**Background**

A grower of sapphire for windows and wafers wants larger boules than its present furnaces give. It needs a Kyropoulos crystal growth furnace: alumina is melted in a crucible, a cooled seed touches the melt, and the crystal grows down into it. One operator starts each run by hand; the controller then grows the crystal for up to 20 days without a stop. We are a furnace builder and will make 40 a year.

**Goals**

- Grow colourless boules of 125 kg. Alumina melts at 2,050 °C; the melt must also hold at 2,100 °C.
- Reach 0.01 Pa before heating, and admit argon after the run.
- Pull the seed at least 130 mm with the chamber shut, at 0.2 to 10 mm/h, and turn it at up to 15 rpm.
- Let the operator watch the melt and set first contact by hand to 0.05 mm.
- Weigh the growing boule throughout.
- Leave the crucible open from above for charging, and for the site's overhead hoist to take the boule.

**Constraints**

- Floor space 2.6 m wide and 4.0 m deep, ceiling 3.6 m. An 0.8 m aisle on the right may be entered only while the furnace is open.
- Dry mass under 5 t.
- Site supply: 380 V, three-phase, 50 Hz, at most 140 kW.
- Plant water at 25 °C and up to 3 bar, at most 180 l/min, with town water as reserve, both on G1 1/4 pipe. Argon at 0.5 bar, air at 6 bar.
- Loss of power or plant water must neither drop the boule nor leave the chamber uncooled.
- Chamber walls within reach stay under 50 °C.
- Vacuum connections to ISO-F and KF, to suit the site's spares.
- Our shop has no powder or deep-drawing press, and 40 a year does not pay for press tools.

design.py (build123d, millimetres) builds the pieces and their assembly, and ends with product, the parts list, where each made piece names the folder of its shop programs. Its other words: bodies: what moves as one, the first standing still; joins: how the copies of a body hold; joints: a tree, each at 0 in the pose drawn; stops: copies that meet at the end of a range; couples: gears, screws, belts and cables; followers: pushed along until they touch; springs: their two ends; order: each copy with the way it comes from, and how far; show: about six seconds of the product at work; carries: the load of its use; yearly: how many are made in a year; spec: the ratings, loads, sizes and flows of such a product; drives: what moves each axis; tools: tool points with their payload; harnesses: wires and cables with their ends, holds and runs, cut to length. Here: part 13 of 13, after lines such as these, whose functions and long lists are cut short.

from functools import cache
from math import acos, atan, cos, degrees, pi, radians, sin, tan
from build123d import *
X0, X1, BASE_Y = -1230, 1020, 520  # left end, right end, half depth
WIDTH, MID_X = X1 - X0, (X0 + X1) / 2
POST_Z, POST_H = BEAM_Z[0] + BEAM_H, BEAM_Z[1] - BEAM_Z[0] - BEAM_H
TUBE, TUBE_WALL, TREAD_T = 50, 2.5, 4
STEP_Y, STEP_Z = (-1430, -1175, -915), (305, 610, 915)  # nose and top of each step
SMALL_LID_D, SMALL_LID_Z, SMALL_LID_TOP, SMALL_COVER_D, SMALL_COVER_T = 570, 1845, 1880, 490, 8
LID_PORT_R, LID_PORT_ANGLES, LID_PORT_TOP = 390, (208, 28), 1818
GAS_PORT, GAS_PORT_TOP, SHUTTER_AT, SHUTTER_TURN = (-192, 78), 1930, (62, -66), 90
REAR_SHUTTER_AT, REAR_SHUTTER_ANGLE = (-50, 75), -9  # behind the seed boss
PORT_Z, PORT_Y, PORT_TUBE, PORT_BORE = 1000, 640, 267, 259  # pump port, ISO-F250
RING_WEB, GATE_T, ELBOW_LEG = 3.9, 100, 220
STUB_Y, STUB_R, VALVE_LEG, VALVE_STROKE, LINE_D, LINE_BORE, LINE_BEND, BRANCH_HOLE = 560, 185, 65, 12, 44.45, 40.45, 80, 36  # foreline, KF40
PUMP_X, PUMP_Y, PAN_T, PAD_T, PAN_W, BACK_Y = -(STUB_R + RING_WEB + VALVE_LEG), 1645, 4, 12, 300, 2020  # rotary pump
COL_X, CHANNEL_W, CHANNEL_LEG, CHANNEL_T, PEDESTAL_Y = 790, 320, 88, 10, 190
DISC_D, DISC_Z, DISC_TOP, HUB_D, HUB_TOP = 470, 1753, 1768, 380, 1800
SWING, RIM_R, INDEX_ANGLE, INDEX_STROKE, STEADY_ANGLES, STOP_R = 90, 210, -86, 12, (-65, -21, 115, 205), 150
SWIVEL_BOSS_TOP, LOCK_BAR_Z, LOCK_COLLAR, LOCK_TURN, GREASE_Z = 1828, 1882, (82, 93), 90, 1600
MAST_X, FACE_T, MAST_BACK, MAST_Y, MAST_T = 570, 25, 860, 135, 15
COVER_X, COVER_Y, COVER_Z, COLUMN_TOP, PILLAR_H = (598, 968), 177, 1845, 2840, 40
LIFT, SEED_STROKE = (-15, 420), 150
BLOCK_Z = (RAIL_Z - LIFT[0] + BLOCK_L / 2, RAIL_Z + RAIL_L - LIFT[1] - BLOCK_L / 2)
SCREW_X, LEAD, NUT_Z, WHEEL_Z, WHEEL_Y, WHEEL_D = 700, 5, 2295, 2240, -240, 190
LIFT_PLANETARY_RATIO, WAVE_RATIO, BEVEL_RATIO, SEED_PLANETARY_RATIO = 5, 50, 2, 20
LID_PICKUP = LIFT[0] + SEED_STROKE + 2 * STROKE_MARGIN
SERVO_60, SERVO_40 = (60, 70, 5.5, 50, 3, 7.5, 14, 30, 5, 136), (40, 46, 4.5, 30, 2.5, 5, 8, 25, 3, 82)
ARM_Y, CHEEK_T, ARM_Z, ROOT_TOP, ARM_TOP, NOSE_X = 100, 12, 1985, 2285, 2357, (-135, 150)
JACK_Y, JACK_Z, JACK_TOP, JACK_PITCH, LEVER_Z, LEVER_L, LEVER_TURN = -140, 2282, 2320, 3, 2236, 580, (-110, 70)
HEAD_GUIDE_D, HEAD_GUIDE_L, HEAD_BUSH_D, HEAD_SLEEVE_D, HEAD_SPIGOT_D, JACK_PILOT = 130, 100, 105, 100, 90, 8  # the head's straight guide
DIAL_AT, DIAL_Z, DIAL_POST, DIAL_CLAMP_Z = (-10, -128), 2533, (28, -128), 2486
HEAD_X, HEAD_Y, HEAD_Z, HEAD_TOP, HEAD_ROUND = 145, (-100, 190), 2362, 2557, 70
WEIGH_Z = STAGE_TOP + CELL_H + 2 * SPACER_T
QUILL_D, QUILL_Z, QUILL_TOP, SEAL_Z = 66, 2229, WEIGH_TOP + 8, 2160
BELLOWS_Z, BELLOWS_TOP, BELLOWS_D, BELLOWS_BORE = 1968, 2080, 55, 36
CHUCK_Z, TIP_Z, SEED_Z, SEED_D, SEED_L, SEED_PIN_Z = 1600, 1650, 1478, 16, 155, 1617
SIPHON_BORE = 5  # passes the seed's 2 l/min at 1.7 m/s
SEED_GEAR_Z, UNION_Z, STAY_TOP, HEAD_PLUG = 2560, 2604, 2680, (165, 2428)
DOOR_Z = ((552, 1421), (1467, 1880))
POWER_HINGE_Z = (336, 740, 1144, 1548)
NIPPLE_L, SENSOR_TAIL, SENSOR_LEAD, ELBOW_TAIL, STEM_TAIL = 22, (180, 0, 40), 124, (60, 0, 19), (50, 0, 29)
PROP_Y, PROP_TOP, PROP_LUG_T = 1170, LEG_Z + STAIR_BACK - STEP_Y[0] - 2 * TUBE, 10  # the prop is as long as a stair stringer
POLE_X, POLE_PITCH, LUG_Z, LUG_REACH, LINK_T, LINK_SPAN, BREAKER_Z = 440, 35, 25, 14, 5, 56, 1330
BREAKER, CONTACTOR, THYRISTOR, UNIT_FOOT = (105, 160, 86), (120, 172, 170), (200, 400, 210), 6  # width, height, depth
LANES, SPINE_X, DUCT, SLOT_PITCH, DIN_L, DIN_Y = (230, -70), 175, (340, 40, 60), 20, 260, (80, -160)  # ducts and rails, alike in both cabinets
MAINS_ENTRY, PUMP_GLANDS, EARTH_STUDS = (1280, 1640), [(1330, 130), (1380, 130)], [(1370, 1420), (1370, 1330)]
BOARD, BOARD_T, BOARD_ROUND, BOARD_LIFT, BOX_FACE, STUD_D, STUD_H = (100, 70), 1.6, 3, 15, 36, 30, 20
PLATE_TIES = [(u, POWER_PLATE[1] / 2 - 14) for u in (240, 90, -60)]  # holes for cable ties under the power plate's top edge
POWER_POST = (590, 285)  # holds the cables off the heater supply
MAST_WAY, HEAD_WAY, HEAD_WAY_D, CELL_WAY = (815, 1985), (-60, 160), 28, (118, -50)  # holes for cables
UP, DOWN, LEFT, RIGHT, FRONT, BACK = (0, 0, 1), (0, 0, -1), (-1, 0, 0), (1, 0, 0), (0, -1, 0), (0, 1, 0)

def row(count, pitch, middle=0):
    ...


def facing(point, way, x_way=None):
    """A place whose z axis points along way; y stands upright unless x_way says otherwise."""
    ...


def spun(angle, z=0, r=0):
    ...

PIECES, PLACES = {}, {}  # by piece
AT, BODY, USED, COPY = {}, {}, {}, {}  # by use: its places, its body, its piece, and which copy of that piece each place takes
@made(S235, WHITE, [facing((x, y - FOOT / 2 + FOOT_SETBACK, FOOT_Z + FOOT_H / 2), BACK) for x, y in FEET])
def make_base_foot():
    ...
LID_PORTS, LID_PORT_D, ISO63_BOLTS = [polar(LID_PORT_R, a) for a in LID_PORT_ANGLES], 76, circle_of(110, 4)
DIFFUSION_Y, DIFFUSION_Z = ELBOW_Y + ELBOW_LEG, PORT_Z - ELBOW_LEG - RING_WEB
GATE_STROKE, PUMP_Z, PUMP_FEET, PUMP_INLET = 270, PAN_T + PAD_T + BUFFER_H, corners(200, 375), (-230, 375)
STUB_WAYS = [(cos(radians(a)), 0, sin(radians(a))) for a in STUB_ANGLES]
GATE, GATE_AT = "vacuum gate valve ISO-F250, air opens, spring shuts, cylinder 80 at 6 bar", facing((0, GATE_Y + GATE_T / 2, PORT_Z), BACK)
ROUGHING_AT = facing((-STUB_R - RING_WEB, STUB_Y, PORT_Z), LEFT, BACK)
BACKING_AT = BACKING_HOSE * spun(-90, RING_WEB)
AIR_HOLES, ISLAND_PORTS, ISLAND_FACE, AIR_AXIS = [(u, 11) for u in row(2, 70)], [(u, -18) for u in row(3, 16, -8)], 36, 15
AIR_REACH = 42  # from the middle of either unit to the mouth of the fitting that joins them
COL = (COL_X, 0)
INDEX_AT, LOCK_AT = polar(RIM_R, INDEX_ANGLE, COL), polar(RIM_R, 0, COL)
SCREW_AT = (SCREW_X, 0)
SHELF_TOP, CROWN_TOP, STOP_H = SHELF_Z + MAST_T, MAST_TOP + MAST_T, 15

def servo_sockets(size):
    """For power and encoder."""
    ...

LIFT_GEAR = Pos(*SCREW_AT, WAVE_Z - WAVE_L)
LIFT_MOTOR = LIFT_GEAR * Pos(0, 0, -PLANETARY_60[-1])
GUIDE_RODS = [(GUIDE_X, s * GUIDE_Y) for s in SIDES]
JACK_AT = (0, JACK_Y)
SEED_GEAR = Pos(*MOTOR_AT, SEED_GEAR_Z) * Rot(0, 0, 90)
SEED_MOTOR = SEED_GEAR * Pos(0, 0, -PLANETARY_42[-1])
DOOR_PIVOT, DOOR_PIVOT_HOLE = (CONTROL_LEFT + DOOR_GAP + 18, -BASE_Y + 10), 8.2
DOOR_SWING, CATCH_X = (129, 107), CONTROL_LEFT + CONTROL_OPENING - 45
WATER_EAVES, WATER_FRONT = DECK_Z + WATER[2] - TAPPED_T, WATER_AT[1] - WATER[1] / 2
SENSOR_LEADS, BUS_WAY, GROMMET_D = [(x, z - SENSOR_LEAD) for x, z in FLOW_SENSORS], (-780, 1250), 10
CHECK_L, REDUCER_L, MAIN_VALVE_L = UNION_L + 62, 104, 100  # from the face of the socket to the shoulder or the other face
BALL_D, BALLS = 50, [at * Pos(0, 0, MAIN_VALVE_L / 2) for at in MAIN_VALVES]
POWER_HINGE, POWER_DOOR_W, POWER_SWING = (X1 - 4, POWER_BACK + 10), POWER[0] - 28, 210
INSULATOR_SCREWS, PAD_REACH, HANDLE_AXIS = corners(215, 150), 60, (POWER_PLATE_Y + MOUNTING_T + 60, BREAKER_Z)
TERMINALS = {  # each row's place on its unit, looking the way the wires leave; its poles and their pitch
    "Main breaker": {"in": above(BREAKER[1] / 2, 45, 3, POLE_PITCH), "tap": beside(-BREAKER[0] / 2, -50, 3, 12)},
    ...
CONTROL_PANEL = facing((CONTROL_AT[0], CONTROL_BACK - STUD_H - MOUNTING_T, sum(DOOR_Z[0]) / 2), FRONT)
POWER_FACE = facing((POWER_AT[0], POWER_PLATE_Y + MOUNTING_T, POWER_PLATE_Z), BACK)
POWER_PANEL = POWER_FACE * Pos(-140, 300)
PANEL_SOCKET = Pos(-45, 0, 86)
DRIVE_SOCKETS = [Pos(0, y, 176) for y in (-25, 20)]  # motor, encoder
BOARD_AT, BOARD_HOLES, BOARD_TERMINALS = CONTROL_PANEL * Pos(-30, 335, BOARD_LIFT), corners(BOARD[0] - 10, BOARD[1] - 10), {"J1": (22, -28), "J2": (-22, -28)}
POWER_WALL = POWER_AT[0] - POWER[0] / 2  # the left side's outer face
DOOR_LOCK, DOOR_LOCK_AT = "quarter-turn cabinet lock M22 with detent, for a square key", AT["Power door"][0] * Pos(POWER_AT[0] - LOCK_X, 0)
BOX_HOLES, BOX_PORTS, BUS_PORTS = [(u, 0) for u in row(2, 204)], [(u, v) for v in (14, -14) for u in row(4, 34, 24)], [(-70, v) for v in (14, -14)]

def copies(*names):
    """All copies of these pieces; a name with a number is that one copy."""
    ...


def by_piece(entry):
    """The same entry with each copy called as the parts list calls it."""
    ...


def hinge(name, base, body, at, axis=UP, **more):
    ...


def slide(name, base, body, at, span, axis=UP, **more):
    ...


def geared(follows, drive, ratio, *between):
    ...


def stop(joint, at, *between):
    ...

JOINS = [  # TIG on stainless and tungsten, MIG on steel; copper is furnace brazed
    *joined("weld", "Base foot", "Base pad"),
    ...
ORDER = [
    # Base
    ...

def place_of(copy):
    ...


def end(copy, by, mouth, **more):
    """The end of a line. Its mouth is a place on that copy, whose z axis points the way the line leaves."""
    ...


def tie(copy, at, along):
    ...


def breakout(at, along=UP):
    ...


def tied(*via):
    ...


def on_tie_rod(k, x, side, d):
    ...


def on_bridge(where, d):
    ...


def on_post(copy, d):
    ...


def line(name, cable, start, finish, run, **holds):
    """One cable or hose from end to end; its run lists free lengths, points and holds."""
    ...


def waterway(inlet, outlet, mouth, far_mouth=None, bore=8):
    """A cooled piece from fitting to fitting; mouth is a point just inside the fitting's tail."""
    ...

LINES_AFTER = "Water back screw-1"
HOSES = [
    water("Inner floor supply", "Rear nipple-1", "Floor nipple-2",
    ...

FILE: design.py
def poles(copy, name, first=1, count=None):
    """Ferrules in a row of terminals; the pins count from the first pole that is named."""
    at, number, pitch = TERMINALS[USED[copy.rpartition("-")[0]]][name]
    used = row(number, pitch)[first - 1:][:count]
    return end(copy, "ferrule", at * Pos(sum(used) / len(used), 0), pins={str(k + 1): tuple((place_of(copy) * at * Pos(u, 0)).position) for k, u in enumerate(used)})


def strip(k, first=1, count=None):
    return poles(f"Terminal strip-{k}", "out", first, count)


def socket(box, port):
    return end(f"Field box-{box}", "M12 4" if port <= len(BOX_PORTS) else "M12 5", Pos(*(BOX_PORTS + BUS_PORTS)[port - 1], BOX_FACE))


# The pins that a cable's cores take, in the order of its nets
IN_TURN = range(1, 10)
DEVICE_PINS, COIL_PINS = (1, 3, 4, 2), (4, 3)  # M12 and M8 to IEC 60947-5-2: supply, 0 V, signal, second signal; a coil lies between signal and 0 V
CAN_PINS = (2, 3, 4, 5)  # M12 to CiA 303-1: supply, 0 V, CAN_H, CAN_L; pin 1 is the screen's
MOTOR_PINS = (1, 2, 3, 6, 4, 5)  # M12 power, M-coded to IEC 61076-2-111: three phases, the earth contact, brake


def cable(kind, d, nets, amps, start="a", finish="b", pins=(IN_TURN, IN_TURN)):
    """pins: at its start and at its finish."""
    colours = ["brown", "blue", "black", "white", "grey", "pink", "red", "violet", "orange"]
    return {"kind": f"{len(nets.split())}x{kind} cable", "d": d, "from": start, "to": finish,
            "cores": [[net, str(pins[0][k]), str(pins[1][k]), "green-yellow" if net == "PE" else colours[k], amps * (net != "PE")] for k, net in enumerate(nets.split())]}


def nets(size, amps, *chains):
    """Each chain names a net, and the pins that it is looped through."""
    return [[net, a, b, size, amps] for net, *pins in map(str.split, chains) for a, b in zip(pins, pins[1:])]


def panel_wiring(name, panel, first_duct, ends, wires, ties=(), **led):
    """The wires of each end go through a slot into the duct that it faces, and on through the ducts. led: the points of an end that lies off the plate."""
    def on_plate(point):
        return (panel.inverse() * Pos(point)).position

    def in_duct(x, y):
        return tuple((panel * Pos(x, y, DUCT[2] / 2)).position)

    def slot(at, first):
        return first + SLOT_PITCH * round((at - first) / SLOT_PITCH)

    taps, runs = set(), []
    for key, spot in ends.items():
        at = on_plate(led[key][-1] if key in led else spot["at"])
        way = Vector(FRONT) if key in led else on_plate(Vector(spot["at"]) + spot["out"]) - at
        if abs(way.X) > 0.5:
            x, y = SPINE_X, slot(at.Y, LANES[0])
            taps.add((SPINE_X, LANES[1]))
        else:
            x, y = min(SPINE_X - 50, slot(at.X, SPINE_X - 30)), min(LANES, key=lambda lane: (lane - at.Y) * way.Y % 1000)
        taps.add((x, y))
        runs.append({"via": [key, 0, *led.get(key, []), in_duct(x - 26 * way.X, y - 26 * way.Y), f"duct {x} {y}"], "cover": "ties", "dressed": True})
    upper, lower = [sorted(t for t in taps if t[1] == y and t[0] < SPINE_X) for y in LANES]
    spine = sorted({t for t in taps if t[0] == SPINE_X} | {(SPINE_X, y) for y in LANES}, reverse=True)
    turn = spine.index((SPINE_X, LANES[1]))
    for chain in (upper + spine[:turn + 1] + lower[::-1], spine[turn:]):
        stops = [k for k, point in enumerate(chain) if point in taps]
        for i, j in zip(stops, stops[1:]):
            (x0, y0), (x1, y1) = chain[i], chain[j]
            runs.append({"via": [f"duct {x0} {y0}", 0, *[in_duct(*corner) for corner in chain[i + 1:j]], f"duct {x1} {y1}"], "dressed": True,
                         "in": f"Wire duct-{first_duct + (LANES.index(y0) if y0 == y1 else 2 + (y1 < LANES[1]))}"})
    holds = {f"duct {x} {y}": breakout(in_duct(x, y), RIGHT if x < SPINE_X else UP) for x, y in sorted(taps)} | dict(ties)
    return {"name": name, "after": "Mounting plate screw-1", "ends": ends, "holds": holds, "runs": runs, "wires": wires}


def contacts(button):
    return end(f"{button}-1", "screw", facing((0, 0, -40), DOWN), pitch=8)


def board_terminal(ref):
    return {"board": "Weighing board-1", "ref": ref, "at": tuple((BOARD_AT * Pos(BOARD_TERMINALS[ref])).position), "out": DOWN}


def door_strap(door, side, length, turn=0):
    """An earth strap across a door's hinge; a second lug on the cabinet's stud is turned and lies on the first."""
    ends = {key: end(f"{carrier} stud-1", "ring M6", at * facing((0, 0, STUD_H), RIGHT, UP), on=f"{carrier} earth screw-1")
            for key, carrier, at in (("a", side, spun(turn, bool(turn))), ("b", door, Pos()))}
    return {"name": f"{door} earth", "after": LINES_AFTER, "ends": ends, "runs": [["a", length, "b"]], "wires": nets("4 mm2 green-yellow flex", 0, "PE a.1 b.1")}


def pump_cable(k, name, phases, box, run, **holds):
    y, z = PUMP_GLANDS[k]
    gland = {"by": f"Pump gland-{k + 1}", "at": (POWER_WALL - 20, y, z), "along": RIGHT}
    return line(name, cable("0.75", 6.8, f"{phases} PE", 5), strip(6, 1 + 6 * k, 4), box,
                [1235 + 20 * k, (900 - 12 * k, 1245 + 20 * k, 990), (880, y - 30, 300), (800, y, 75), "floor", 425, "gland", *run], floor=on_bridge(f"floor {k}", 6.8), gland=gland, **holds)


BUS_CORES = ("0.75 screened", 7, "+24V GND CAN_H CAN_L", 2)
SENSOR, BUS = cable("0.25", 4.8, "+24V GND SIGNAL SIGNAL_2", 0.5, pins=(DEVICE_PINS, DEVICE_PINS)), cable(*BUS_CORES, pins=(CAN_PINS, CAN_PINS))
CELL_NETS, SIGNALS = "CELL_24V GND CELL_A CELL_B", "+24V GND HEAT_ON DOOR ROTARY DIFFUSION POWER_SET VOLTS AMPS"
EARTH, TRUNK_D, LINK_D, ARM_CABLES_D = "70 mm2 green-yellow", 22, 16, 13.5

# Supplies, and what they feed
# 380 V three-phase, 185 A, from the site through the mains gland to the main breaker.
#   Heater, 110 kW: breaker, links, contactor, links, thyristor controller, "Heater feed", heater supply; from there 11 V 10000 A through the two bars.
#   "Heater feedback" brings the volts at the bars and the shunt's reading back to the thyristor controller, which holds the volts to 0.1%.
#   Rotary pump 2.2 kW and diffusion pump 2.4 kW: the breaker's tap, one motor starter each, terminal strip 6, "Rotary pump" and "Diffusion pump".
# 230 V, 4 A, from the control transformer through "Link" to terminal strip 4 and the circuit breaker of the control cabinet.
#   Lift motor 0.4 kW with its brake, and seed motor 0.1 kW: servo drives 1 and 2, a power and an encoder cable each in "Column".
# 24 V, 10 A, from the control supply, whose fuses are set to 4 A on outputs 1 and 3, and to 2 A on outputs 2 and 4, which feed wires of 0.25 mm2.
#   Stop buttons on the control cabinet, on the head ("Column") and by the pumps, and the door switch ("Link"): the safety relay,
#   which drops the contactor and takes the torque off both drives.
#   Contactor and starter coils, and the thyristor controller with its fan, set value, volts and amps: the controller, strips 3 and 5, "Link".
#   Clutch, both lift sensors, argon valve and argon controller: the controller, strips 1 to 3, "Column".
#   The lift stops where the rear sensor leaves its cam, at -12 and 138, whatever the motor's encoder counts; only when the chamber is cold and vented
#   may it go on upward, where the dogs slow it and end the travel.
#   Load cells: their amplifiers, "Column", strip 1, the weighing board. Touch panel: the controller's socket, "Touch panel".
#   Field boxes, on the bus from strip 2. Box 1: eight front flow sensors. Box 2: four rear flow sensors, pressure switch, emergency valve, two jacket
#   thermostats. Box 3: gas inlet valve, two gauges. The bus ends in the valve island.
# Earth: from the site to a boss on the power cabinet, and on to the heater supply, the base and the doors by straps, and to each motor and pump by a core.
WIRING = [
    {"name": "Mains", "after": "Earth bolt-1",
     "ends": {"site": {"by": "open", "at": (POWER_WALL - 110, *MAINS_ENTRY), "out": RIGHT}, "sheath": {"by": "strip", "at": (POWER_WALL + 40, *MAINS_ENTRY), "along": RIGHT},
              "breaker": poles("Main breaker-1", "in"), "stud": end("Earth boss-1", "ring M10", facing((0, 0, STUD_H), LEFT, UP), on="Earth bolt-1")},
     "holds": {"gland": {"by": "Mains gland-1", "at": (POWER_WALL - 25, *MAINS_ENTRY), "along": RIGHT}},
     "runs": [["site", 85, "gland", 67, "sheath"], {"via": ["sheath", 0, (420, 1265, 1590), "breaker"], "dressed": True},
              {"via": ["sheath", 0, (420, 1320, 1660), (400, 1385, 1610), (305, 1372, 1540), "stud"], "dressed": True}],
     "cables": [cable("120", 46, "L1 L2 L3 PE", 185, "site", "sheath")],
     "wires": nets("120 mm2 black 600 V", 185, *[f"L{k} sheath.{k} breaker.{k}" for k in (1, 2, 3)]) + nets("120 mm2 green-yellow", 0, "PE sheath.4 stud.1")},
    {"name": "Heater feed", "after": "Earth bolt-1", "ends": {"out": poles("Thyristor controller-1", "out"), "primary": poles("Heater supply-1", "in", 1, 3)},
     "runs": [{"via": ["out", 0, "primary"], "dressed": True}], "wires": nets("120 mm2 black 600 V", 170, *[f"T{k} out.{k} primary.{k}" for k in (1, 2, 3)])},
    line("Heater feedback", cable("0.34 screened", 5.6, "BAR+ BAR- SHUNT+ SHUNT-", 0.01), poles("Heater supply-1", "sense"), poles("Thyristor controller-1", "sense"),
         [285, (640, 1228, 190), "plate", 285, (640, 1232, 510)], plate=on_bridge("power plate", 5.6)) | {"after": "Earth bolt-1"},
    {"name": "Heater earth", "after": "Earth bolt-1", "ends": {"stud": end("Earth boss-2", "ring M10", facing((0, 0, STUD_H), RIGHT, UP), on="Earth bolt-2"), "frame": poles("Heater supply-1", "in", 4)},
     "holds": {f"wall {k}": on_bridge(f"earth {k}", 13.5) for k in range(3)},
     "runs": [{"via": ["stud", 0, "wall 0", 0, "wall 1", 0, "wall 2", 0, (295, 1365, 440), (405, 1240, 270), "frame"], "dressed": True}],
     "wires": nets(EARTH, 0, "PE stud.1 frame.1")},
    {"name": "Frame earth", "after": LINES_AFTER, "runs": [{"via": ["stud3", 0, "stud4"], "dressed": True}], "wires": nets("25 mm2 green-yellow", 0, "PE stud3.1 stud4.1"),
     "ends": {f"stud{k}": end(f"Earth boss-{k}", "ring M10", facing((0, 0, STUD_H), way, UP), on=f"Earth bolt-{k}") for k, way in ((3, LEFT), (4, BACK))}},
    door_strap("Control door", "Control left side", 285, 180), door_strap("Screen door", "Control left side", 200), door_strap("Power door", "Power right side", 340),
    panel_wiring("Power panel", POWER_PANEL, 4, {
        "tap": poles("Main breaker-1", "tap"), "coil": poles("Main contactor-1", "coil"), "thyristor": poles("Thyristor controller-1", "control"),
        "fuse": poles("Circuit breaker-2", "in"), "fused": poles("Circuit breaker-2", "out"), "transformer": poles("Control transformer-1", "in"),
        **{f"{side}{k}": poles(f"Motor starter-{k}", side) for k in (1, 2) for side in ("in", "out", "coil")}, "earth": poles("Earth bar-2", "in", 1, 3),
        **{f"x{k}": poles(f"Terminal strip-{k}", "in") for k in (5, 6)}, "door": end("Door switch-1", "lead", Pos(0, -32, 10), pitch=3), "stop": contacts("Pump stop")},
        nets("4 mm2 black 600 V", 12, "L1 tap.1 in1.1 in2.1 fuse.1", "L2 tap.2 in1.2 in2.2 fuse.2", "L3 tap.3 in1.3 in2.3")
        + nets("1.5 mm2 black 600 V", 5, "F1 fused.1 transformer.1", "F2 fused.2 transformer.2",
               *[f"{phase}{k} out{k}.{n + 1} x6.{6 * k + n - 5}" for k in (1, 2) for n, phase in enumerate("UVW")])
        + nets("1.5 mm2 green-yellow", 0, "PE earth.1 transformer.3", "PE earth.2 x6.4", "PE earth.3 x6.10")
        + nets("0.75 mm2 blue", 2, "+24V stop.1 x5.1 thyristor.1", "DOOR_FEED stop.2 door.1", "GND door.2 x5.2 coil1.2 coil2.2 coil.2 thyristor.2")
        + nets("0.5 mm2 blue", 0.3, "HEAT_ON x5.3 coil.1", "DOOR x5.4 door.3", "ROTARY x5.5 coil2.1", "DIFFUSION x5.6 coil1.1",
               "POWER_SET x5.7 thyristor.3", "VOLTS x5.8 thyristor.4", "AMPS x5.9 thyristor.5"),
        {f"edge {k}": tie("Power mounting plate-1", tuple((POWER_FACE * Pos(u, v + 10, 2.5)).position), RIGHT) for k, (u, v) in enumerate(PLATE_TIES)},
        door=[(720, 1360, 1685), (780, 1260, 1650), (785, 1238, 1560)],
        stop=[(355, 1305, 1500), (360, 1235, 1530), (365, 1228, 1660), "edge 0", 0, "edge 1", 0, "edge 2", 0, (755, 1225, 1665), (765, 1238, 1560)]),
    panel_wiring("Control panel", CONTROL_PANEL, 1, {
        "fuse": poles("Circuit breaker-1", "in"), "fused": poles("Circuit breaker-1", "out"), "ac": poles("Control supply-1", "in"), "dc": poles("Control supply-1", "out"),
        "guards": poles("Safety relay-1", "in"), "safe": poles("Safety relay-1", "out"), "inputs": poles("Controller-1", "in"), "outputs": poles("Controller-1", "out"),
        **{f"{side}{k}": poles(f"Servo drive-{k}", side) for k in (1, 2) for side in ("in", "control")}, "earth": poles("Earth bar-1", "in", 1, 4),
        **{f"x{k}": poles(f"Terminal strip-{k}", "in") for k in (1, 2, 3, 4)}, "j1": board_terminal("J1"), "j2": board_terminal("J2"),
        "stop": contacts("Stop button")},
        nets("1.5 mm2 black", 4, "L x4.1 fuse.1", "N x4.2 fuse.2", "LF fused.1 ac.1 in2.1 in1.1", "NF fused.2 ac.2 in2.2 in1.2")
        + nets("1.5 mm2 green-yellow", 0, "PE x4.3 earth.1", "PE earth.2 ac.3", "PE earth.3 in1.3", "PE earth.4 in2.3")
        + nets("0.75 mm2 blue", 4, "+24V dc.1 inputs.1 guards.1 stop.1", "+24V dc.3 x3.1 x2.8", "GND dc.5 inputs.2 guards.2", "GND dc.7 x3.2 x2.9")
        + nets("0.75 mm2 blue", 2, "+24V dc.4 x3.10 x2.3 x1.7", "GND dc.8 x3.11 x2.4 x1.8 control2.2 control1.2", "GND dc.8 x2.2 x1.6")
        + nets("0.5 mm2 blue", 0.9, "STOP_FEED stop.2 x2.6", "STOP x2.7 guards.3", "DOOR x3.4 guards.4", "HEAT outputs.1 safe.1", "HEAT_ON safe.2 x3.3", "TORQUE safe.3 control1.1 control2.1",
               "SAFE safe.4 inputs.3", "ROTARY outputs.2 x3.5", "DIFFUSION outputs.3 x3.6", "ARGON outputs.4 x1.5", "CLUTCH outputs.5 x2.1")
        + nets("0.25 mm2 white", 0.15, "+24V dc.2 j1.1", "GND dc.6 j1.2", "DATA_A inputs.11 j1.3", "DATA_B inputs.12 j1.4",
               *[f"{net} x1.{k + 1} j2.{k + 1}" for k, net in enumerate(CELL_NETS.split())], "LIFT_MARK inputs.4 x2.5", "FLOW inputs.5 x1.10", "VOLTS inputs.6 x3.8",
               "AMPS inputs.7 x3.9", "STROKE inputs.8 x3.12", "POWER_SET outputs.6 x3.7", "FLOW_SET outputs.7 x1.9",
               "CAN_H control1.3 control2.3 outputs.11 x2.10", "CAN_L control1.4 control2.4 outputs.12 x2.11"),
        stop=[(-1150, -320, 1490), (-1140, -200, 1380), (-1140, -175, 1270)]),
    pump_cable(0, "Diffusion pump", "U1 V1 W1", end("Diffusion pump-1", "screw", facing((160, 40, -520), BACK), pitch=4), [425, (165, 1280, 140), (160, 1100, 250)]),
    pump_cable(1, "Rotary pump", "U2 V2 W2", end("Rotary pump-1", "screw", facing((50, 185, 270), RIGHT), pitch=4),
               [560, (50, 1400, 90), (-100, 1520, 65), "skid", 465, (-135, 1750, 60), (-125, 1815, 260)], skid=on_bridge("skid rear", 6.8)),

    {"name": "Link", "after": "Mounting plate screw-1",
     "ends": {"x4": strip(4, 1, 3), "x3": strip(3, 1, 9), "x2": strip(2, 8, 4), "secondary": poles("Control transformer-1", "out"), "x5": strip(5, 1, 9), "box": socket(1, 9)},
     "holds": {"top": breakout((-932, -310, 670)), "post": on_post("Cable post-2", LINK_D), "under": breakout((-937, -315, 460)), "plate": breakout((985, 1265, 660)),
               "power post": tie("Power cable post-1", (X1 - POST_H + 10, POWER_POST[0], POWER_POST[1] + LINK_D / 2), RIGHT),
               **{f"rod {k}": on_tie_rod(5, x, 1, LINK_D) for k, x in enumerate(row(4, 480, -30))},
               **{where: on_bridge(where, 14) for where in ("base", "power side", "power riser")}, **{where: on_bridge(where, BUS["d"]) for where in ("deck", "water front")}},
     "runs": [["x4", 220, "top"], ["x3", 205, "top"], ["x2", 205, "top"], ["top", 102, "post", 110, "under"],
              ["under", 270, (-890, -260, 390), "rod 0", 495, "rod 1", 495, "rod 2", 495, "rod 3", 615, (900, -190, 320), (975, 0, 270), "base",
               635, (940, 350, 280), (790, 450, 310), (778, 525, 310), "power post", 385, (985, 700, 250), "power side", 640, (1000, 1180, 220), (1000, 1265, 330), "power riser", 145, "plate"],
              ["plate", 455, "x5"], ["plate", 355, (900, 1290, 730), (780, 1250, 750), "secondary"],
              ["under", 375, (-935, -230, 415), "deck", 945, (-925, 280, 440), (-915, 365, 500), (-890, 340, 650), (-790, 280, 820), "water front", 515, (-780, 290, 1200), (-780, 350, 1390), "box"]],
     "cables": [cable("1.5", 7.1, "L N PE", 4, "secondary", "x4"), cable("0.5 screened", 8.6, SIGNALS, 2, "x3", "x5"), cable(*BUS_CORES, "x2", "box", (IN_TURN, CAN_PINS))]},
    {"name": "Column", "after": "Mounting plate screw-1",
     "ends": {**{f"{what}{k}": end(f"Servo drive-{k}", by, at) for k in (1, 2) for what, by, at in zip(("power", "feedback"), ("M12 power 6", "M12 4"), DRIVE_SOCKETS)},
              "x_cells": strip(1, 1, 4), "x_valve": strip(1, 5, 2), "x_flow": strip(1, 7, 4), "x_clutch": strip(2, 1, 2), "x_mark": strip(2, 3, 3),
              "x_stop": strip(2, 6, 2), "x_stroke": strip(3, 10, 3), "stop": contacts("Head stop"), "stroke": end("Stroke sensor-1", "lead", facing((25, -9, 0), RIGHT)),
              "valve": end("Argon valve-1", "M12 4", facing((-62, 0, 20), LEFT)), "flow": end("Argon controller-1", "M12 4", facing((-97, 0, 20), LEFT)),
              "motor1": end("Lift motor case-1", "M12 power 6", servo_sockets(SERVO_60)[0], exit=RIGHT, row=UP), "encoder1": end("Lift motor case-1", "M12 4", servo_sockets(SERVO_60)[1], exit=RIGHT, row=UP),
              "motor2": end("Seed motor case-1", "Mini-Fit 2x2", servo_sockets(SERVO_40)[0], after="@head"),  # rated 600 V
              "encoder2": end("Seed motor case-1", "M8 4", servo_sockets(SERVO_40)[1], after="@head"),
              "clutch": end("Clutch coil-1", "screw", facing((39, 0, 6), RIGHT), pitch=4), "mark": end("Lift sensor-1", "lead", facing((25, -9, 0), RIGHT)),
              "sheath": {"by": "strip", "at": (HEAD_X - 20, *HEAD_PLUG), "along": LEFT, "body": "head"},
              **{f"amplifier{k}": end(f"Cell amplifier-{k}", "screw", facing((34, 0, 37), RIGHT), pitch=3) for k in (1, 2)}},
     "holds": {"top": breakout((-1027, -320, 620)), "post": on_post("Cable post-1", TRUNK_D), **{f"rod {k}": on_tie_rod(4, x, 1, TRUNK_D) for k, x in enumerate((-780, -330, 110, 550))},
               **{where: on_bridge(where, TRUNK_D) for where in ("pedestal low", "pedestal high")}, "pedestal": breakout((COL_X, -158, 940)), "gas": breakout((890, -100, 1070)),
               "mast post": on_post("Mast cable post-1", TRUNK_D), "mast": breakout((794, -19, 1925)), "mast inside": on_bridge("mast inside", SENSOR["d"]),
               **{where: on_bridge(where, SENSOR["d"]) | {"after": "Lift sensor screw-1"} for where in ("mast low", "mast high", "mast rear")},
               **{where: on_bridge(where, ARM_CABLES_D) for where in ("hood", "loop", "guide", "cheek")},
               "arm": breakout((485, 203, 2190)), "head": on_bridge("head", 11) | {"after": "@head"}, "gland": {"by": "Head gland-1", "at": (HEAD_X + 20, *HEAD_PLUG), "along": LEFT},
               "cheek top": on_bridge("cheek top", 6), "cells": breakout((100, 85, 2480), FRONT)},
     "runs": [["power1", 405, (-1130, -440, 770), (-1050, -390, 790), "top"], ["power2", 365, (-1075, -440, 760), (-1010, -385, 770), "top"],
              ["feedback1", 405, (-1125, -425, 815), (-1050, -365, 810), "top"], ["feedback2", 370, (-1075, -420, 815), (-1020, -360, 800), "top"],
              ["x_cells", 255, "top"], ["x_valve", 255, "top"], ["x_flow", 255, "top"], ["x_clutch", 260, "top"], ["x_mark", 255, "top"],
              ["x_stop", 255, "top"], ["x_stroke", 295, "top"],
              tied("top", 51, "post", 380, (-1010, -320, 480), (-920, -322, 385), "rod 0", 465, "rod 1", 455, "rod 2", 455, "rod 3",
                   920, (720, -280, 340), (785, -110, 345), (785, -30, 500), (790, -110, 680), "pedestal low", 145, "pedestal", 145, "pedestal high",
                   870, (790, -20, 1370), (790, 0, 1500), (790, -8, 1780), "mast post", 56, "mast"),
              ["pedestal", 185, "gas"], ["gas", 115, "valve"], ["gas", 280, (905, -105, 1260), "flow"],
              ["mast", 375, (790, 0, 2020), (775, 85, 2010), (760, 60, 1910), "motor1"], ["mast", 515, (797, -8, 2050), (790, 95, 2050), (785, 85, 1920), (750, 58, 1865), "encoder1"],
              ["mast", 210, (780, -70, 1990), "mast inside", 200, (805, -50, 2160), "clutch"], ["mast", 305, (805, -65, 1982), (815, -128, 1990), "mast low", 435, (810, -150, 2420), "mast high", 110, "mark"],
              ["mast", 525, (800, 30, 2000), (803, 127, 1998), (770, 155, 2060), (755, 150, 2210), "mast rear", 100, "stroke"],
              ["head", 230, (-60, 130, 2490), (-55, 75, 2515), "stop"],
              tied("mast", 550, (803, 30, 1982), (817, 127, 1985), (842, 176, 1985), (855, 228, 2040), "hood", 430, (858, 193, 2400), (780, 193, 2475), (702, 193, 2415), "loop",
                   720, (698, 198, 2080), (595, 203, 1965), (493, 205, 2070), "guide", 61, "arm"),
              ["arm", 345, (420, 165, 2258), (300, 120, 2250), "cheek", 380, (60, 150, 2250), (-45, 160, 2290), "head"], ["head", 120, "motor2"], ["head", 95, "encoder2"],
              ["arm", 245, (440, 185, 2272), (380, 135, 2290), "cheek top", 250, (285, 120, 2295), (270, 150, 2370), "gland", 40, "sheath"], {"via": ["sheath", 120, (103, 150, 2440), (100, 120, 2478), "cells"], "cover": "sleeve"},
              ["cells", 190, (110, -20, 2490), (126, -66, 2503), "amplifier1"], ["cells", 240, (90, 58, 2486), (20, 52, 2492), (-55, 35, 2492), "amplifier2"]],
     "cables": [cable("0.75 screened robot", 8.1, "LIFT_U LIFT_V LIFT_W PE BRAKE+ BRAKE-", 2.8, "power1", "motor1", (MOTOR_PINS, MOTOR_PINS)),
                cable("0.5 screened robot", 6.2, "SEED_U SEED_V SEED_W PE", 1, "power2", "motor2", (MOTOR_PINS, IN_TURN)),
                *[cable("0.25 screened robot", 5.4, " ".join(f"{net}_{k}" for net in ("5V", "0V", "DATA+", "DATA-")), 0.2, f"feedback{k}", f"encoder{k}", (DEVICE_PINS, DEVICE_PINS))
                  for k in (1, 2)],
                cable("0.34 screened robot", 6, CELL_NETS, 0.1, "x_cells", "sheath"), cable("0.34", 4.6, "ARGON GND", 0.4, "x_valve", "valve", (IN_TURN, COIL_PINS)),
                cable("0.25 screened", 5.2, "+24V GND FLOW_SET FLOW", 0.2, "x_flow", "flow", (IN_TURN, DEVICE_PINS)), cable("0.34 robot", 4.6, "CLUTCH GND", 0.9, "x_clutch", "clutch"),
                cable("0.25 robot", 4.8, "+24V GND LIFT_MARK", 0.1, "x_mark", "mark"), cable("0.25 robot", 4.8, "+24V GND STROKE", 0.1, "x_stroke", "stroke"),
                cable("0.5 robot", 4.8, "STOP_FEED STOP", 0.1, "x_stop", "stop")],
     "wires": nets("0.34 mm2 black", 0.1, "CELL_24V sheath.1 amplifier1.1 amplifier2.1", "GND sheath.2 amplifier1.2 amplifier2.2", "CELL_A sheath.3 amplifier1.3", "CELL_B sheath.4 amplifier2.3")},
    *[line(f"Load cell {k}", cable("0.14", 3.5, "EXCITE+ EXCITE- BRIDGE+ BRIDGE-", 0.03), end(f"Load cell-{k}", "lead", facing((20, -62, 15), RIGHT)),
           end(f"Cell amplifier-{k}", "screw", facing((34, 0, 24), RIGHT), pitch=2), [length, (s * CELL_WAY[0], s * CELL_WAY[1], WEIGH_Z + 8)]) | {"after": "Amplifier screw-1"}
      for k, s, length in ((1, 1, 110), (2, -1, 160))],
    line("Touch panel", cable("0.34 screened robot", 6, "+24V GND DATA+ DATA-", 1, pins=(DEVICE_PINS, DEVICE_PINS)), end("Controller-1", "M12 4", PANEL_SOCKET),
         end("Touch panel-1", "M12 4", facing((-120, -60, -50), DOWN), exit=LEFT, row=UP), [425, (-1090, -330, 1090), (-1200, -395, 1250), "wall", 340, (-1210, -405, 1540), (-1180, -440, 1610)],
         wall=on_bridge("control side", 6)),
    *[line(f"Flow sensor {k + 1}", SENSOR, end(f"Flow sensor-{k + 1}", "lead", facing((SENSOR_LEAD, 0, 26.5), DOWN)), socket(1, 8 - k) | {"fitted_in_place": True},
           [length, (x, WATER_FRONT + 30, z), (x, 330 - 8 * k, z - 30)]) | {"after": "Water lid screw-1"}
      for k, ((x, z), length) in enumerate(zip(SENSOR_LEADS, (470, 430, 420, 440, 280, 255, 285, 350)))],
    line("Water bus", BUS, socket(1, 10), socket(2, 9) | {"fitted_in_place": True}, [625, (BUS_WAY[0], 470, BUS_WAY[1]), (BUS_WAY[0], 570, BUS_WAY[1]), (BUS_WAY[0], 680, 1130)]),
    *[line(f"Rear flow sensor {k + 1}", SENSOR, end(f"Rear flow sensor-{k + 1}", "lead", Pos(93, 0, 60)), socket(2, 8 - k), [length, (x, 615, 550), (x, 600, 760), (x, 650, 950)])
      for k, (x, length) in enumerate(((-993, 635), (-893, 595), (-843, 585), (-743, 630)))],
    line("Pressure switch", SENSOR, end("Pressure switch-1", "M12 4", Pos(0, 0, 60)), socket(2, 3), [465, (-965, 670, 760), (-930, 700, 1000)]),
    line("Emergency valve", SENSOR, end("Emergency valve-1", "M12 4", facing((0, 102, MAIN_VALVE_L / 2), BACK)), socket(2, 4), [350, (-1020, 810, 1030), (-930, 700, 1050)]),
    {"name": "Thermostats", "after": LINES_AFTER, "holds": {"wall": on_bridge("water back", 8), "high": breakout((-615, 540, 1400)), "low": breakout((-700, 620, 1150), (1, -1, 1))},
     "ends": {**{f"switch{k}": end(f"Jacket thermostat-{k}", "M12 4", Pos(0, 0, 34)) for k in (1, 2)}, **{f"box{k}": socket(2, k) for k in (1, 2)}},
     "runs": [["low", 235, "wall", 73, "high"], ["high", 465, (-520, 545, 1420), (-380, 540, 1230), "switch1"], ["high", 520, (-400, 545, 1690), "switch2"], ["box1", 190, "low"], ["box2", 225, "low"]],
     "cables": [SENSOR | {"from": f"switch{k}", "to": f"box{k}"} for k in (1, 2)]},
    line("Vacuum bus", BUS, socket(2, 10), socket(3, 9), [785, (-740, 670, 990), (-560, 560, 850), (-510, 540, 600), "beam", 595, (-440, 590, 220), (-345, 690, 60), "skid", 485, (-220, 1000, 30), (-130, 1110, 80)],
         beam=on_bridge("rear beam", BUS["d"]), skid=on_bridge("skid front", BUS["d"])),
    line("Valve island", BUS, end("Valve island-1", "M12 5", facing((0, AIR_REACH, AIR_AXIS), BACK)), socket(3, 10),
         [700, (-298, 1115, 565), (-275, 1055, 515), (-190, 1060, 400), (-110, 1100, 250), (-115, 1165, 145)]),
    line("Foreline gauge", SENSOR, end("Foreline gauge-1", "D-sub 9", Pos(0, 0, 106)), socket(3, 4), [690, (-240, 1410, 760), (-170, 1300, 520), (-140, 1190, 320)]),
    {"name": "Pump port", "after": LINES_AFTER, "holds": {"port": breakout((205, 640, 880), BACK), "prop": tie("Pump prop-1", (-TUBE / 2 - 4, PROP_Y, 450), UP), "box": breakout((-60, 1165, 300))},
     "ends": {"gauge": end("Vacuum gauge-1", "D-sub 9", Pos(0, 0, 106)), "valve": end("Gas inlet valve-1", "M12 4", facing((-80, 0, 45), LEFT)), "box1": socket(3, 3), "box2": socket(3, 7)},
     "runs": [["gauge", 510, (210, 565, 1300), (230, 575, 1100), "port"], ["valve", 390, (-10, 590, 700), (100, 605, 720), "port"],
              ["port", 885, (205, 900, 800), (130, 1130, 660), (-10, 1130, 560), "prop", 160, "box"], ["box", 150, "box1"], ["box", 150, "box2"]],
     "cables": [SENSOR | {"from": "gauge", "to": "box1"}, SENSOR | {"from": "valve", "to": "box2"}]},
]

IN_ELBOW = (ELBOW_TAIL[0] - 3, *ELBOW_TAIL[1:])

MOVING = [b for b in dict.fromkeys(BODY.values()) if b != "frame"]
FINE_LIFT = [round(JACK_PITCH * turn / 360, 3) for turn in LEVER_TURN]

product = by_piece({
    "name": "Kyropoulos sapphire crystal growth furnace",
    "yearly": 40,
    "pieces": PIECES,
    "bodies": {"frame": copies("Deck"), **{b: copies(*[n for n in BODY if BODY[n] == b]) for b in MOVING}},
    "joins": JOINS,
    "joints": [
        hinge("swing", "frame", "column", (*COL, DISC_Z), range=(0, SWING), after={"lift": LIFT[1], "index": INDEX_STROKE, "swing lock": LOCK_TURN},
              holds_by=copies("Swing lock screw", "Pivot flange")),
        slide("index", "column", "index pin", (*INDEX_AT, SWIVEL_BOSS_TOP), (0, INDEX_STROKE)),
        hinge("swing lock", "column", "lock", (*LOCK_AT, SWIVEL_BOSS_TOP), type="screw", pitch=1.5, range=(0, LOCK_TURN)),
        slide("lift", "column", "arm", (MAST_X - 20, 0, BLOCK_Z[0]), LIFT),
        hinge("lift screw", "column", "screw", (*SCREW_AT, CROWN_TOP)),
        hinge("wave generator", "column", "wave generator", tuple(LIFT_GEAR.position)),
        hinge("lift motor", "column", "lift rotor", tuple(LIFT_MOTOR.position)),
        hinge("handwheel", "column", "handwheel", (SCREW_X, -MAST_Y, WHEEL_Z), FRONT),
        slide("lid", "column", "lid", (*GUIDE_RODS[0], ARM_Z), (0, LIFT[1] - LID_PICKUP)),
        hinge("lever", "arm", "lever", (*JACK_AT, JACK_Z), type="screw", pitch=JACK_PITCH, range=LEVER_TURN),
        slide("fine lift", "arm", "head", (0, 0, ARM_TOP - HEAD_GUIDE_L / 2), FINE_LIFT),
        slide("dial", "arm", "dial", (*DIAL_AT, DIAL_Z), (-1, 1)),
        hinge("seed turn", "head", "seed", (0, 0, QUILL_TOP)),
        hinge("motor pulley", "head", "motor pulley", tuple(SEED_GEAR.position)),
        hinge("seed motor", "head", "seed rotor", tuple(SEED_MOTOR.position)),
        hinge("shutter", "lid", "shutter", (*SHUTTER_AT, SMALL_LID_Z), range=(0, SHUTTER_TURN), holds_by=copies("Shutter seal", "Shutter sleeve")),
        hinge("rear shutter", "lid", "rear shutter", (*REAR_SHUTTER_AT, SMALL_LID_Z), DOWN, range=(0, SHUTTER_TURN), holds_by=copies("Rear shutter seal", "Rear shutter sleeve")),
        slide("gate", "frame", "gate", tuple(GATE_AT.position), (0, GATE_STROKE), DOWN),
        slide("roughing", "frame", "roughing poppet", tuple(ROUGHING_AT.position), (0, VALVE_STROKE), LEFT),
        slide("backing", "frame", "backing poppet", tuple(BACKING_AT.position), (0, VALVE_STROKE)),
        hinge("water inlet", "frame", "inlet ball", tuple(BALLS[0].position), range=(0, 90)),
        hinge("water outlet", "frame", "outlet ball", tuple(BALLS[1].position), range=(0, 90)),
        hinge("control door", "frame", "control door", (*DOOR_PIVOT, DOOR_Z[0][0]), DOWN, range=(0, DOOR_SWING[0])),
        hinge("screen door", "frame", "screen door", (*DOOR_PIVOT, DOOR_Z[1][0]), DOWN, range=(0, DOOR_SWING[1])),
        hinge("power door", "frame", "power door", (*POWER_HINGE, POWER_HINGE_Z[0]), DOWN, range=(0, POWER_SWING), lifts_off=True, after={"door lock": 90}),
        hinge("door lock", "power door", "lock cam", tuple(DOOR_LOCK_AT.position), BACK, range=(0, 90)),
        hinge("isolator", "frame", "isolator", (POLE_X - BREAKER[0] / 2, *HANDLE_AXIS), LEFT, range=(0, 90)),
    ],
    "stops": [
        stop("swing", 0, "Swivel disc", "Swing stop pin"), stop("swing", SWING, "Swivel disc", "Swing stop pin"),
        stop("lift", LIFT[0], "Lift rail block-1", "Rail stop-1"), stop("lift", LIFT[1], "Lift rail block-2", "Rail stop-3"),
        stop("swing lock", 0, "Swing lock screw", "Pivot flange"), stop("swing lock", LOCK_TURN, "Swing lock pin", "Mast foot"),
        stop("lid", 0, "Small lid", "Lid neck"), stop("lever", LEVER_TURN[0], "Rocking lever", "Jack bracket"),
        stop("control door", 0, "Control door", "Door catch-1"), stop("screen door", 0, "Screen door", "Door catch-2"),
        stop("power door", 0, "Power door", "Power left side"),
    ],
    "couples": [
        geared("lift screw", "lift", -360 / LEAD, "Lead screw", "Lead screw nut"),
        geared("wave generator", "lift screw", -WAVE_RATIO, "Strain wave hub", "Strain wave shaft"),
        geared("lift motor", "wave generator", LIFT_PLANETARY_RATIO, "Lift planetary hub", "Lift planetary shaft"),
        geared("handwheel", "lift screw", BEVEL_RATIO, "Bevel gearbox pinion", "Bevel gearbox sleeve"),
        {"follows": "motor pulley", "drive": "seed turn", "between": copies("Motor pulley", "Shaft pulley"), "belt": "Seed belt-1"},
        geared("seed motor", "motor pulley", SEED_PLANETARY_RATIO, "Seed planetary hub", "Seed planetary shaft"),
    ],
    "followers": [
        {"joint": "lid", "between": ["Lifter rod-1", "Arm guide-1"], "toward": -1},
        {"joint": "fine lift", "between": copies("Head floor", "Jack screw"), "toward": -1},
        {"joint": "dial", "between": copies("Dial gauge plunger", "Head floor"), "toward": -1},
    ],
    "springs": [{"copy": "Seed bellows-1", "from": ["lid", (0, 0, BELLOWS_Z)], "to": ["head", (0, 0, BELLOWS_TOP)]}],
    "drives": [
        # The clutch's 12 N m on a lead of 5 at 37% give 5.5 kN, for 3.4 kN of arm, lid and boule; 3000 rpm through 250 to 1 give 1 mm/s.
        {"joint": "lift", "by": copies("Lift motor case", "Lift motor shaft"), "rated": 5000, "peak": 5500, "speed": 1, "brake": True},
        {"joint": "seed turn", "by": copies("Seed motor case", "Seed motor shaft"), "rated": 12, "peak": 24, "speed": 120, "brake": False},
        {"joint": "gate", "by": copies("Gate valve body", "Gate valve plate"), "rated": 2500, "peak": 2800, "speed": 55, "brake": False},
        {"joint": "roughing", "by": copies("Roughing valve", "Roughing poppet"), "rated": 600, "peak": 800, "speed": 25, "brake": False},
        {"joint": "backing", "by": copies("Backing valve", "Backing poppet"), "rated": 600, "peak": 800, "speed": 25, "brake": False},
    ],
    "tools": [{"on": "Seed chuck-1", "at": (0, 0, CHUCK_Z), "payload_kg": 150}],
    "carries": [{"on": copies(name), "newtons": 1500} for name in ("Top tread", "Landing tread", "Crucible")],
    "harnesses": HOSES + WIRING,
    "order": ORDER,
    "show": [
        {"move": {"gate": GATE_STROKE, "backing": VALVE_STROKE, "seed turn": 360, "shutter": SHUTTER_TURN, "rear shutter": SHUTTER_TURN, "lever": LEVER_TURN[1]}, "seconds": 1},
        {"move": {"gate": 0, "seed turn": 720, "lever": 0, "lift": LID_PICKUP}, "seconds": 1},
        {"move": {"lift": LIFT[1], "index": INDEX_STROKE, "swing lock": LOCK_TURN}, "seconds": 1.5},
        {"move": {"swing": SWING, "isolator": 90, "door lock": 90}, "seconds": 1.5},
        {"move": {"control door": 90, "screen door": 60, "power door": 90}, "seconds": 1},
    ],
    "spec": {
        "size": [WIDTH + 30, BACK_Y - STEP_Y[0], COLUMN_TOP],  # over the stop button; 3200 high with the arm raised
        "grams": 4350000,
        "volts": 380, "watts": 120000, "mbar": 0.0001, "bar": 3, "range_c": [20, 2100], "rpm": 20,
        "vacuum": copies("Chamber bottom", "Lower wall", "Upper wall", "Large lid", "Lid neck", "Small lid", "Pump port", "Elbow half", "Seed bellows"),
        "meets": ["argon", "molten alumina"],
        "loads": [{"in": c, "bar": 3.5} for c in copies("Lower jacket", "Upper jacket", "Supply riser", "Return riser")],
        "flows": [
            *[waterway(f"Floor nipple-{a}", f"Floor nipple-{b}", (0, 0, NIPPLE_L - 3)) for a, b in ((2, 3), (1, 4))],
            waterway("Water elbow-5", "Water elbow-6", IN_ELBOW), waterway("Small lid elbow-1", "Small lid elbow-2", IN_ELBOW),
            *[waterway(f"Stem elbow-{k}", f"Stem elbow-{k + 2}", (47, 0, 29)) for k in (1, 2)],
            waterway("Union inlet elbow-1", "Union outlet elbow-1", IN_ELBOW, (57, 0, 67), bore=SIPHON_BORE),
        ],
        "mates": [
            ["Pump flange-1", "ISO-F250 flange", (0, PORT_Y, PORT_Z), BACK],
            ["Elbow flange-1", "ISO-F250 flange", (0, DIFFUSION_Y, PORT_Z - ELBOW_LEG), DOWN],
            *[[c, "ISO-F63 flange", (*p, LID_PORT_TOP), UP] for c, p in zip(copies("Lid port"), LID_PORTS)],
            *[[c, "KF40 flange", tuple(at.position), way] for c, at, way in zip(copies("Side port"), AT["Side port"], STUB_WAYS)],
            ["Spare port-1", "KF25 flange", (*GAS_PORT, GAS_PORT_TOP), UP],
        ],
    },
})
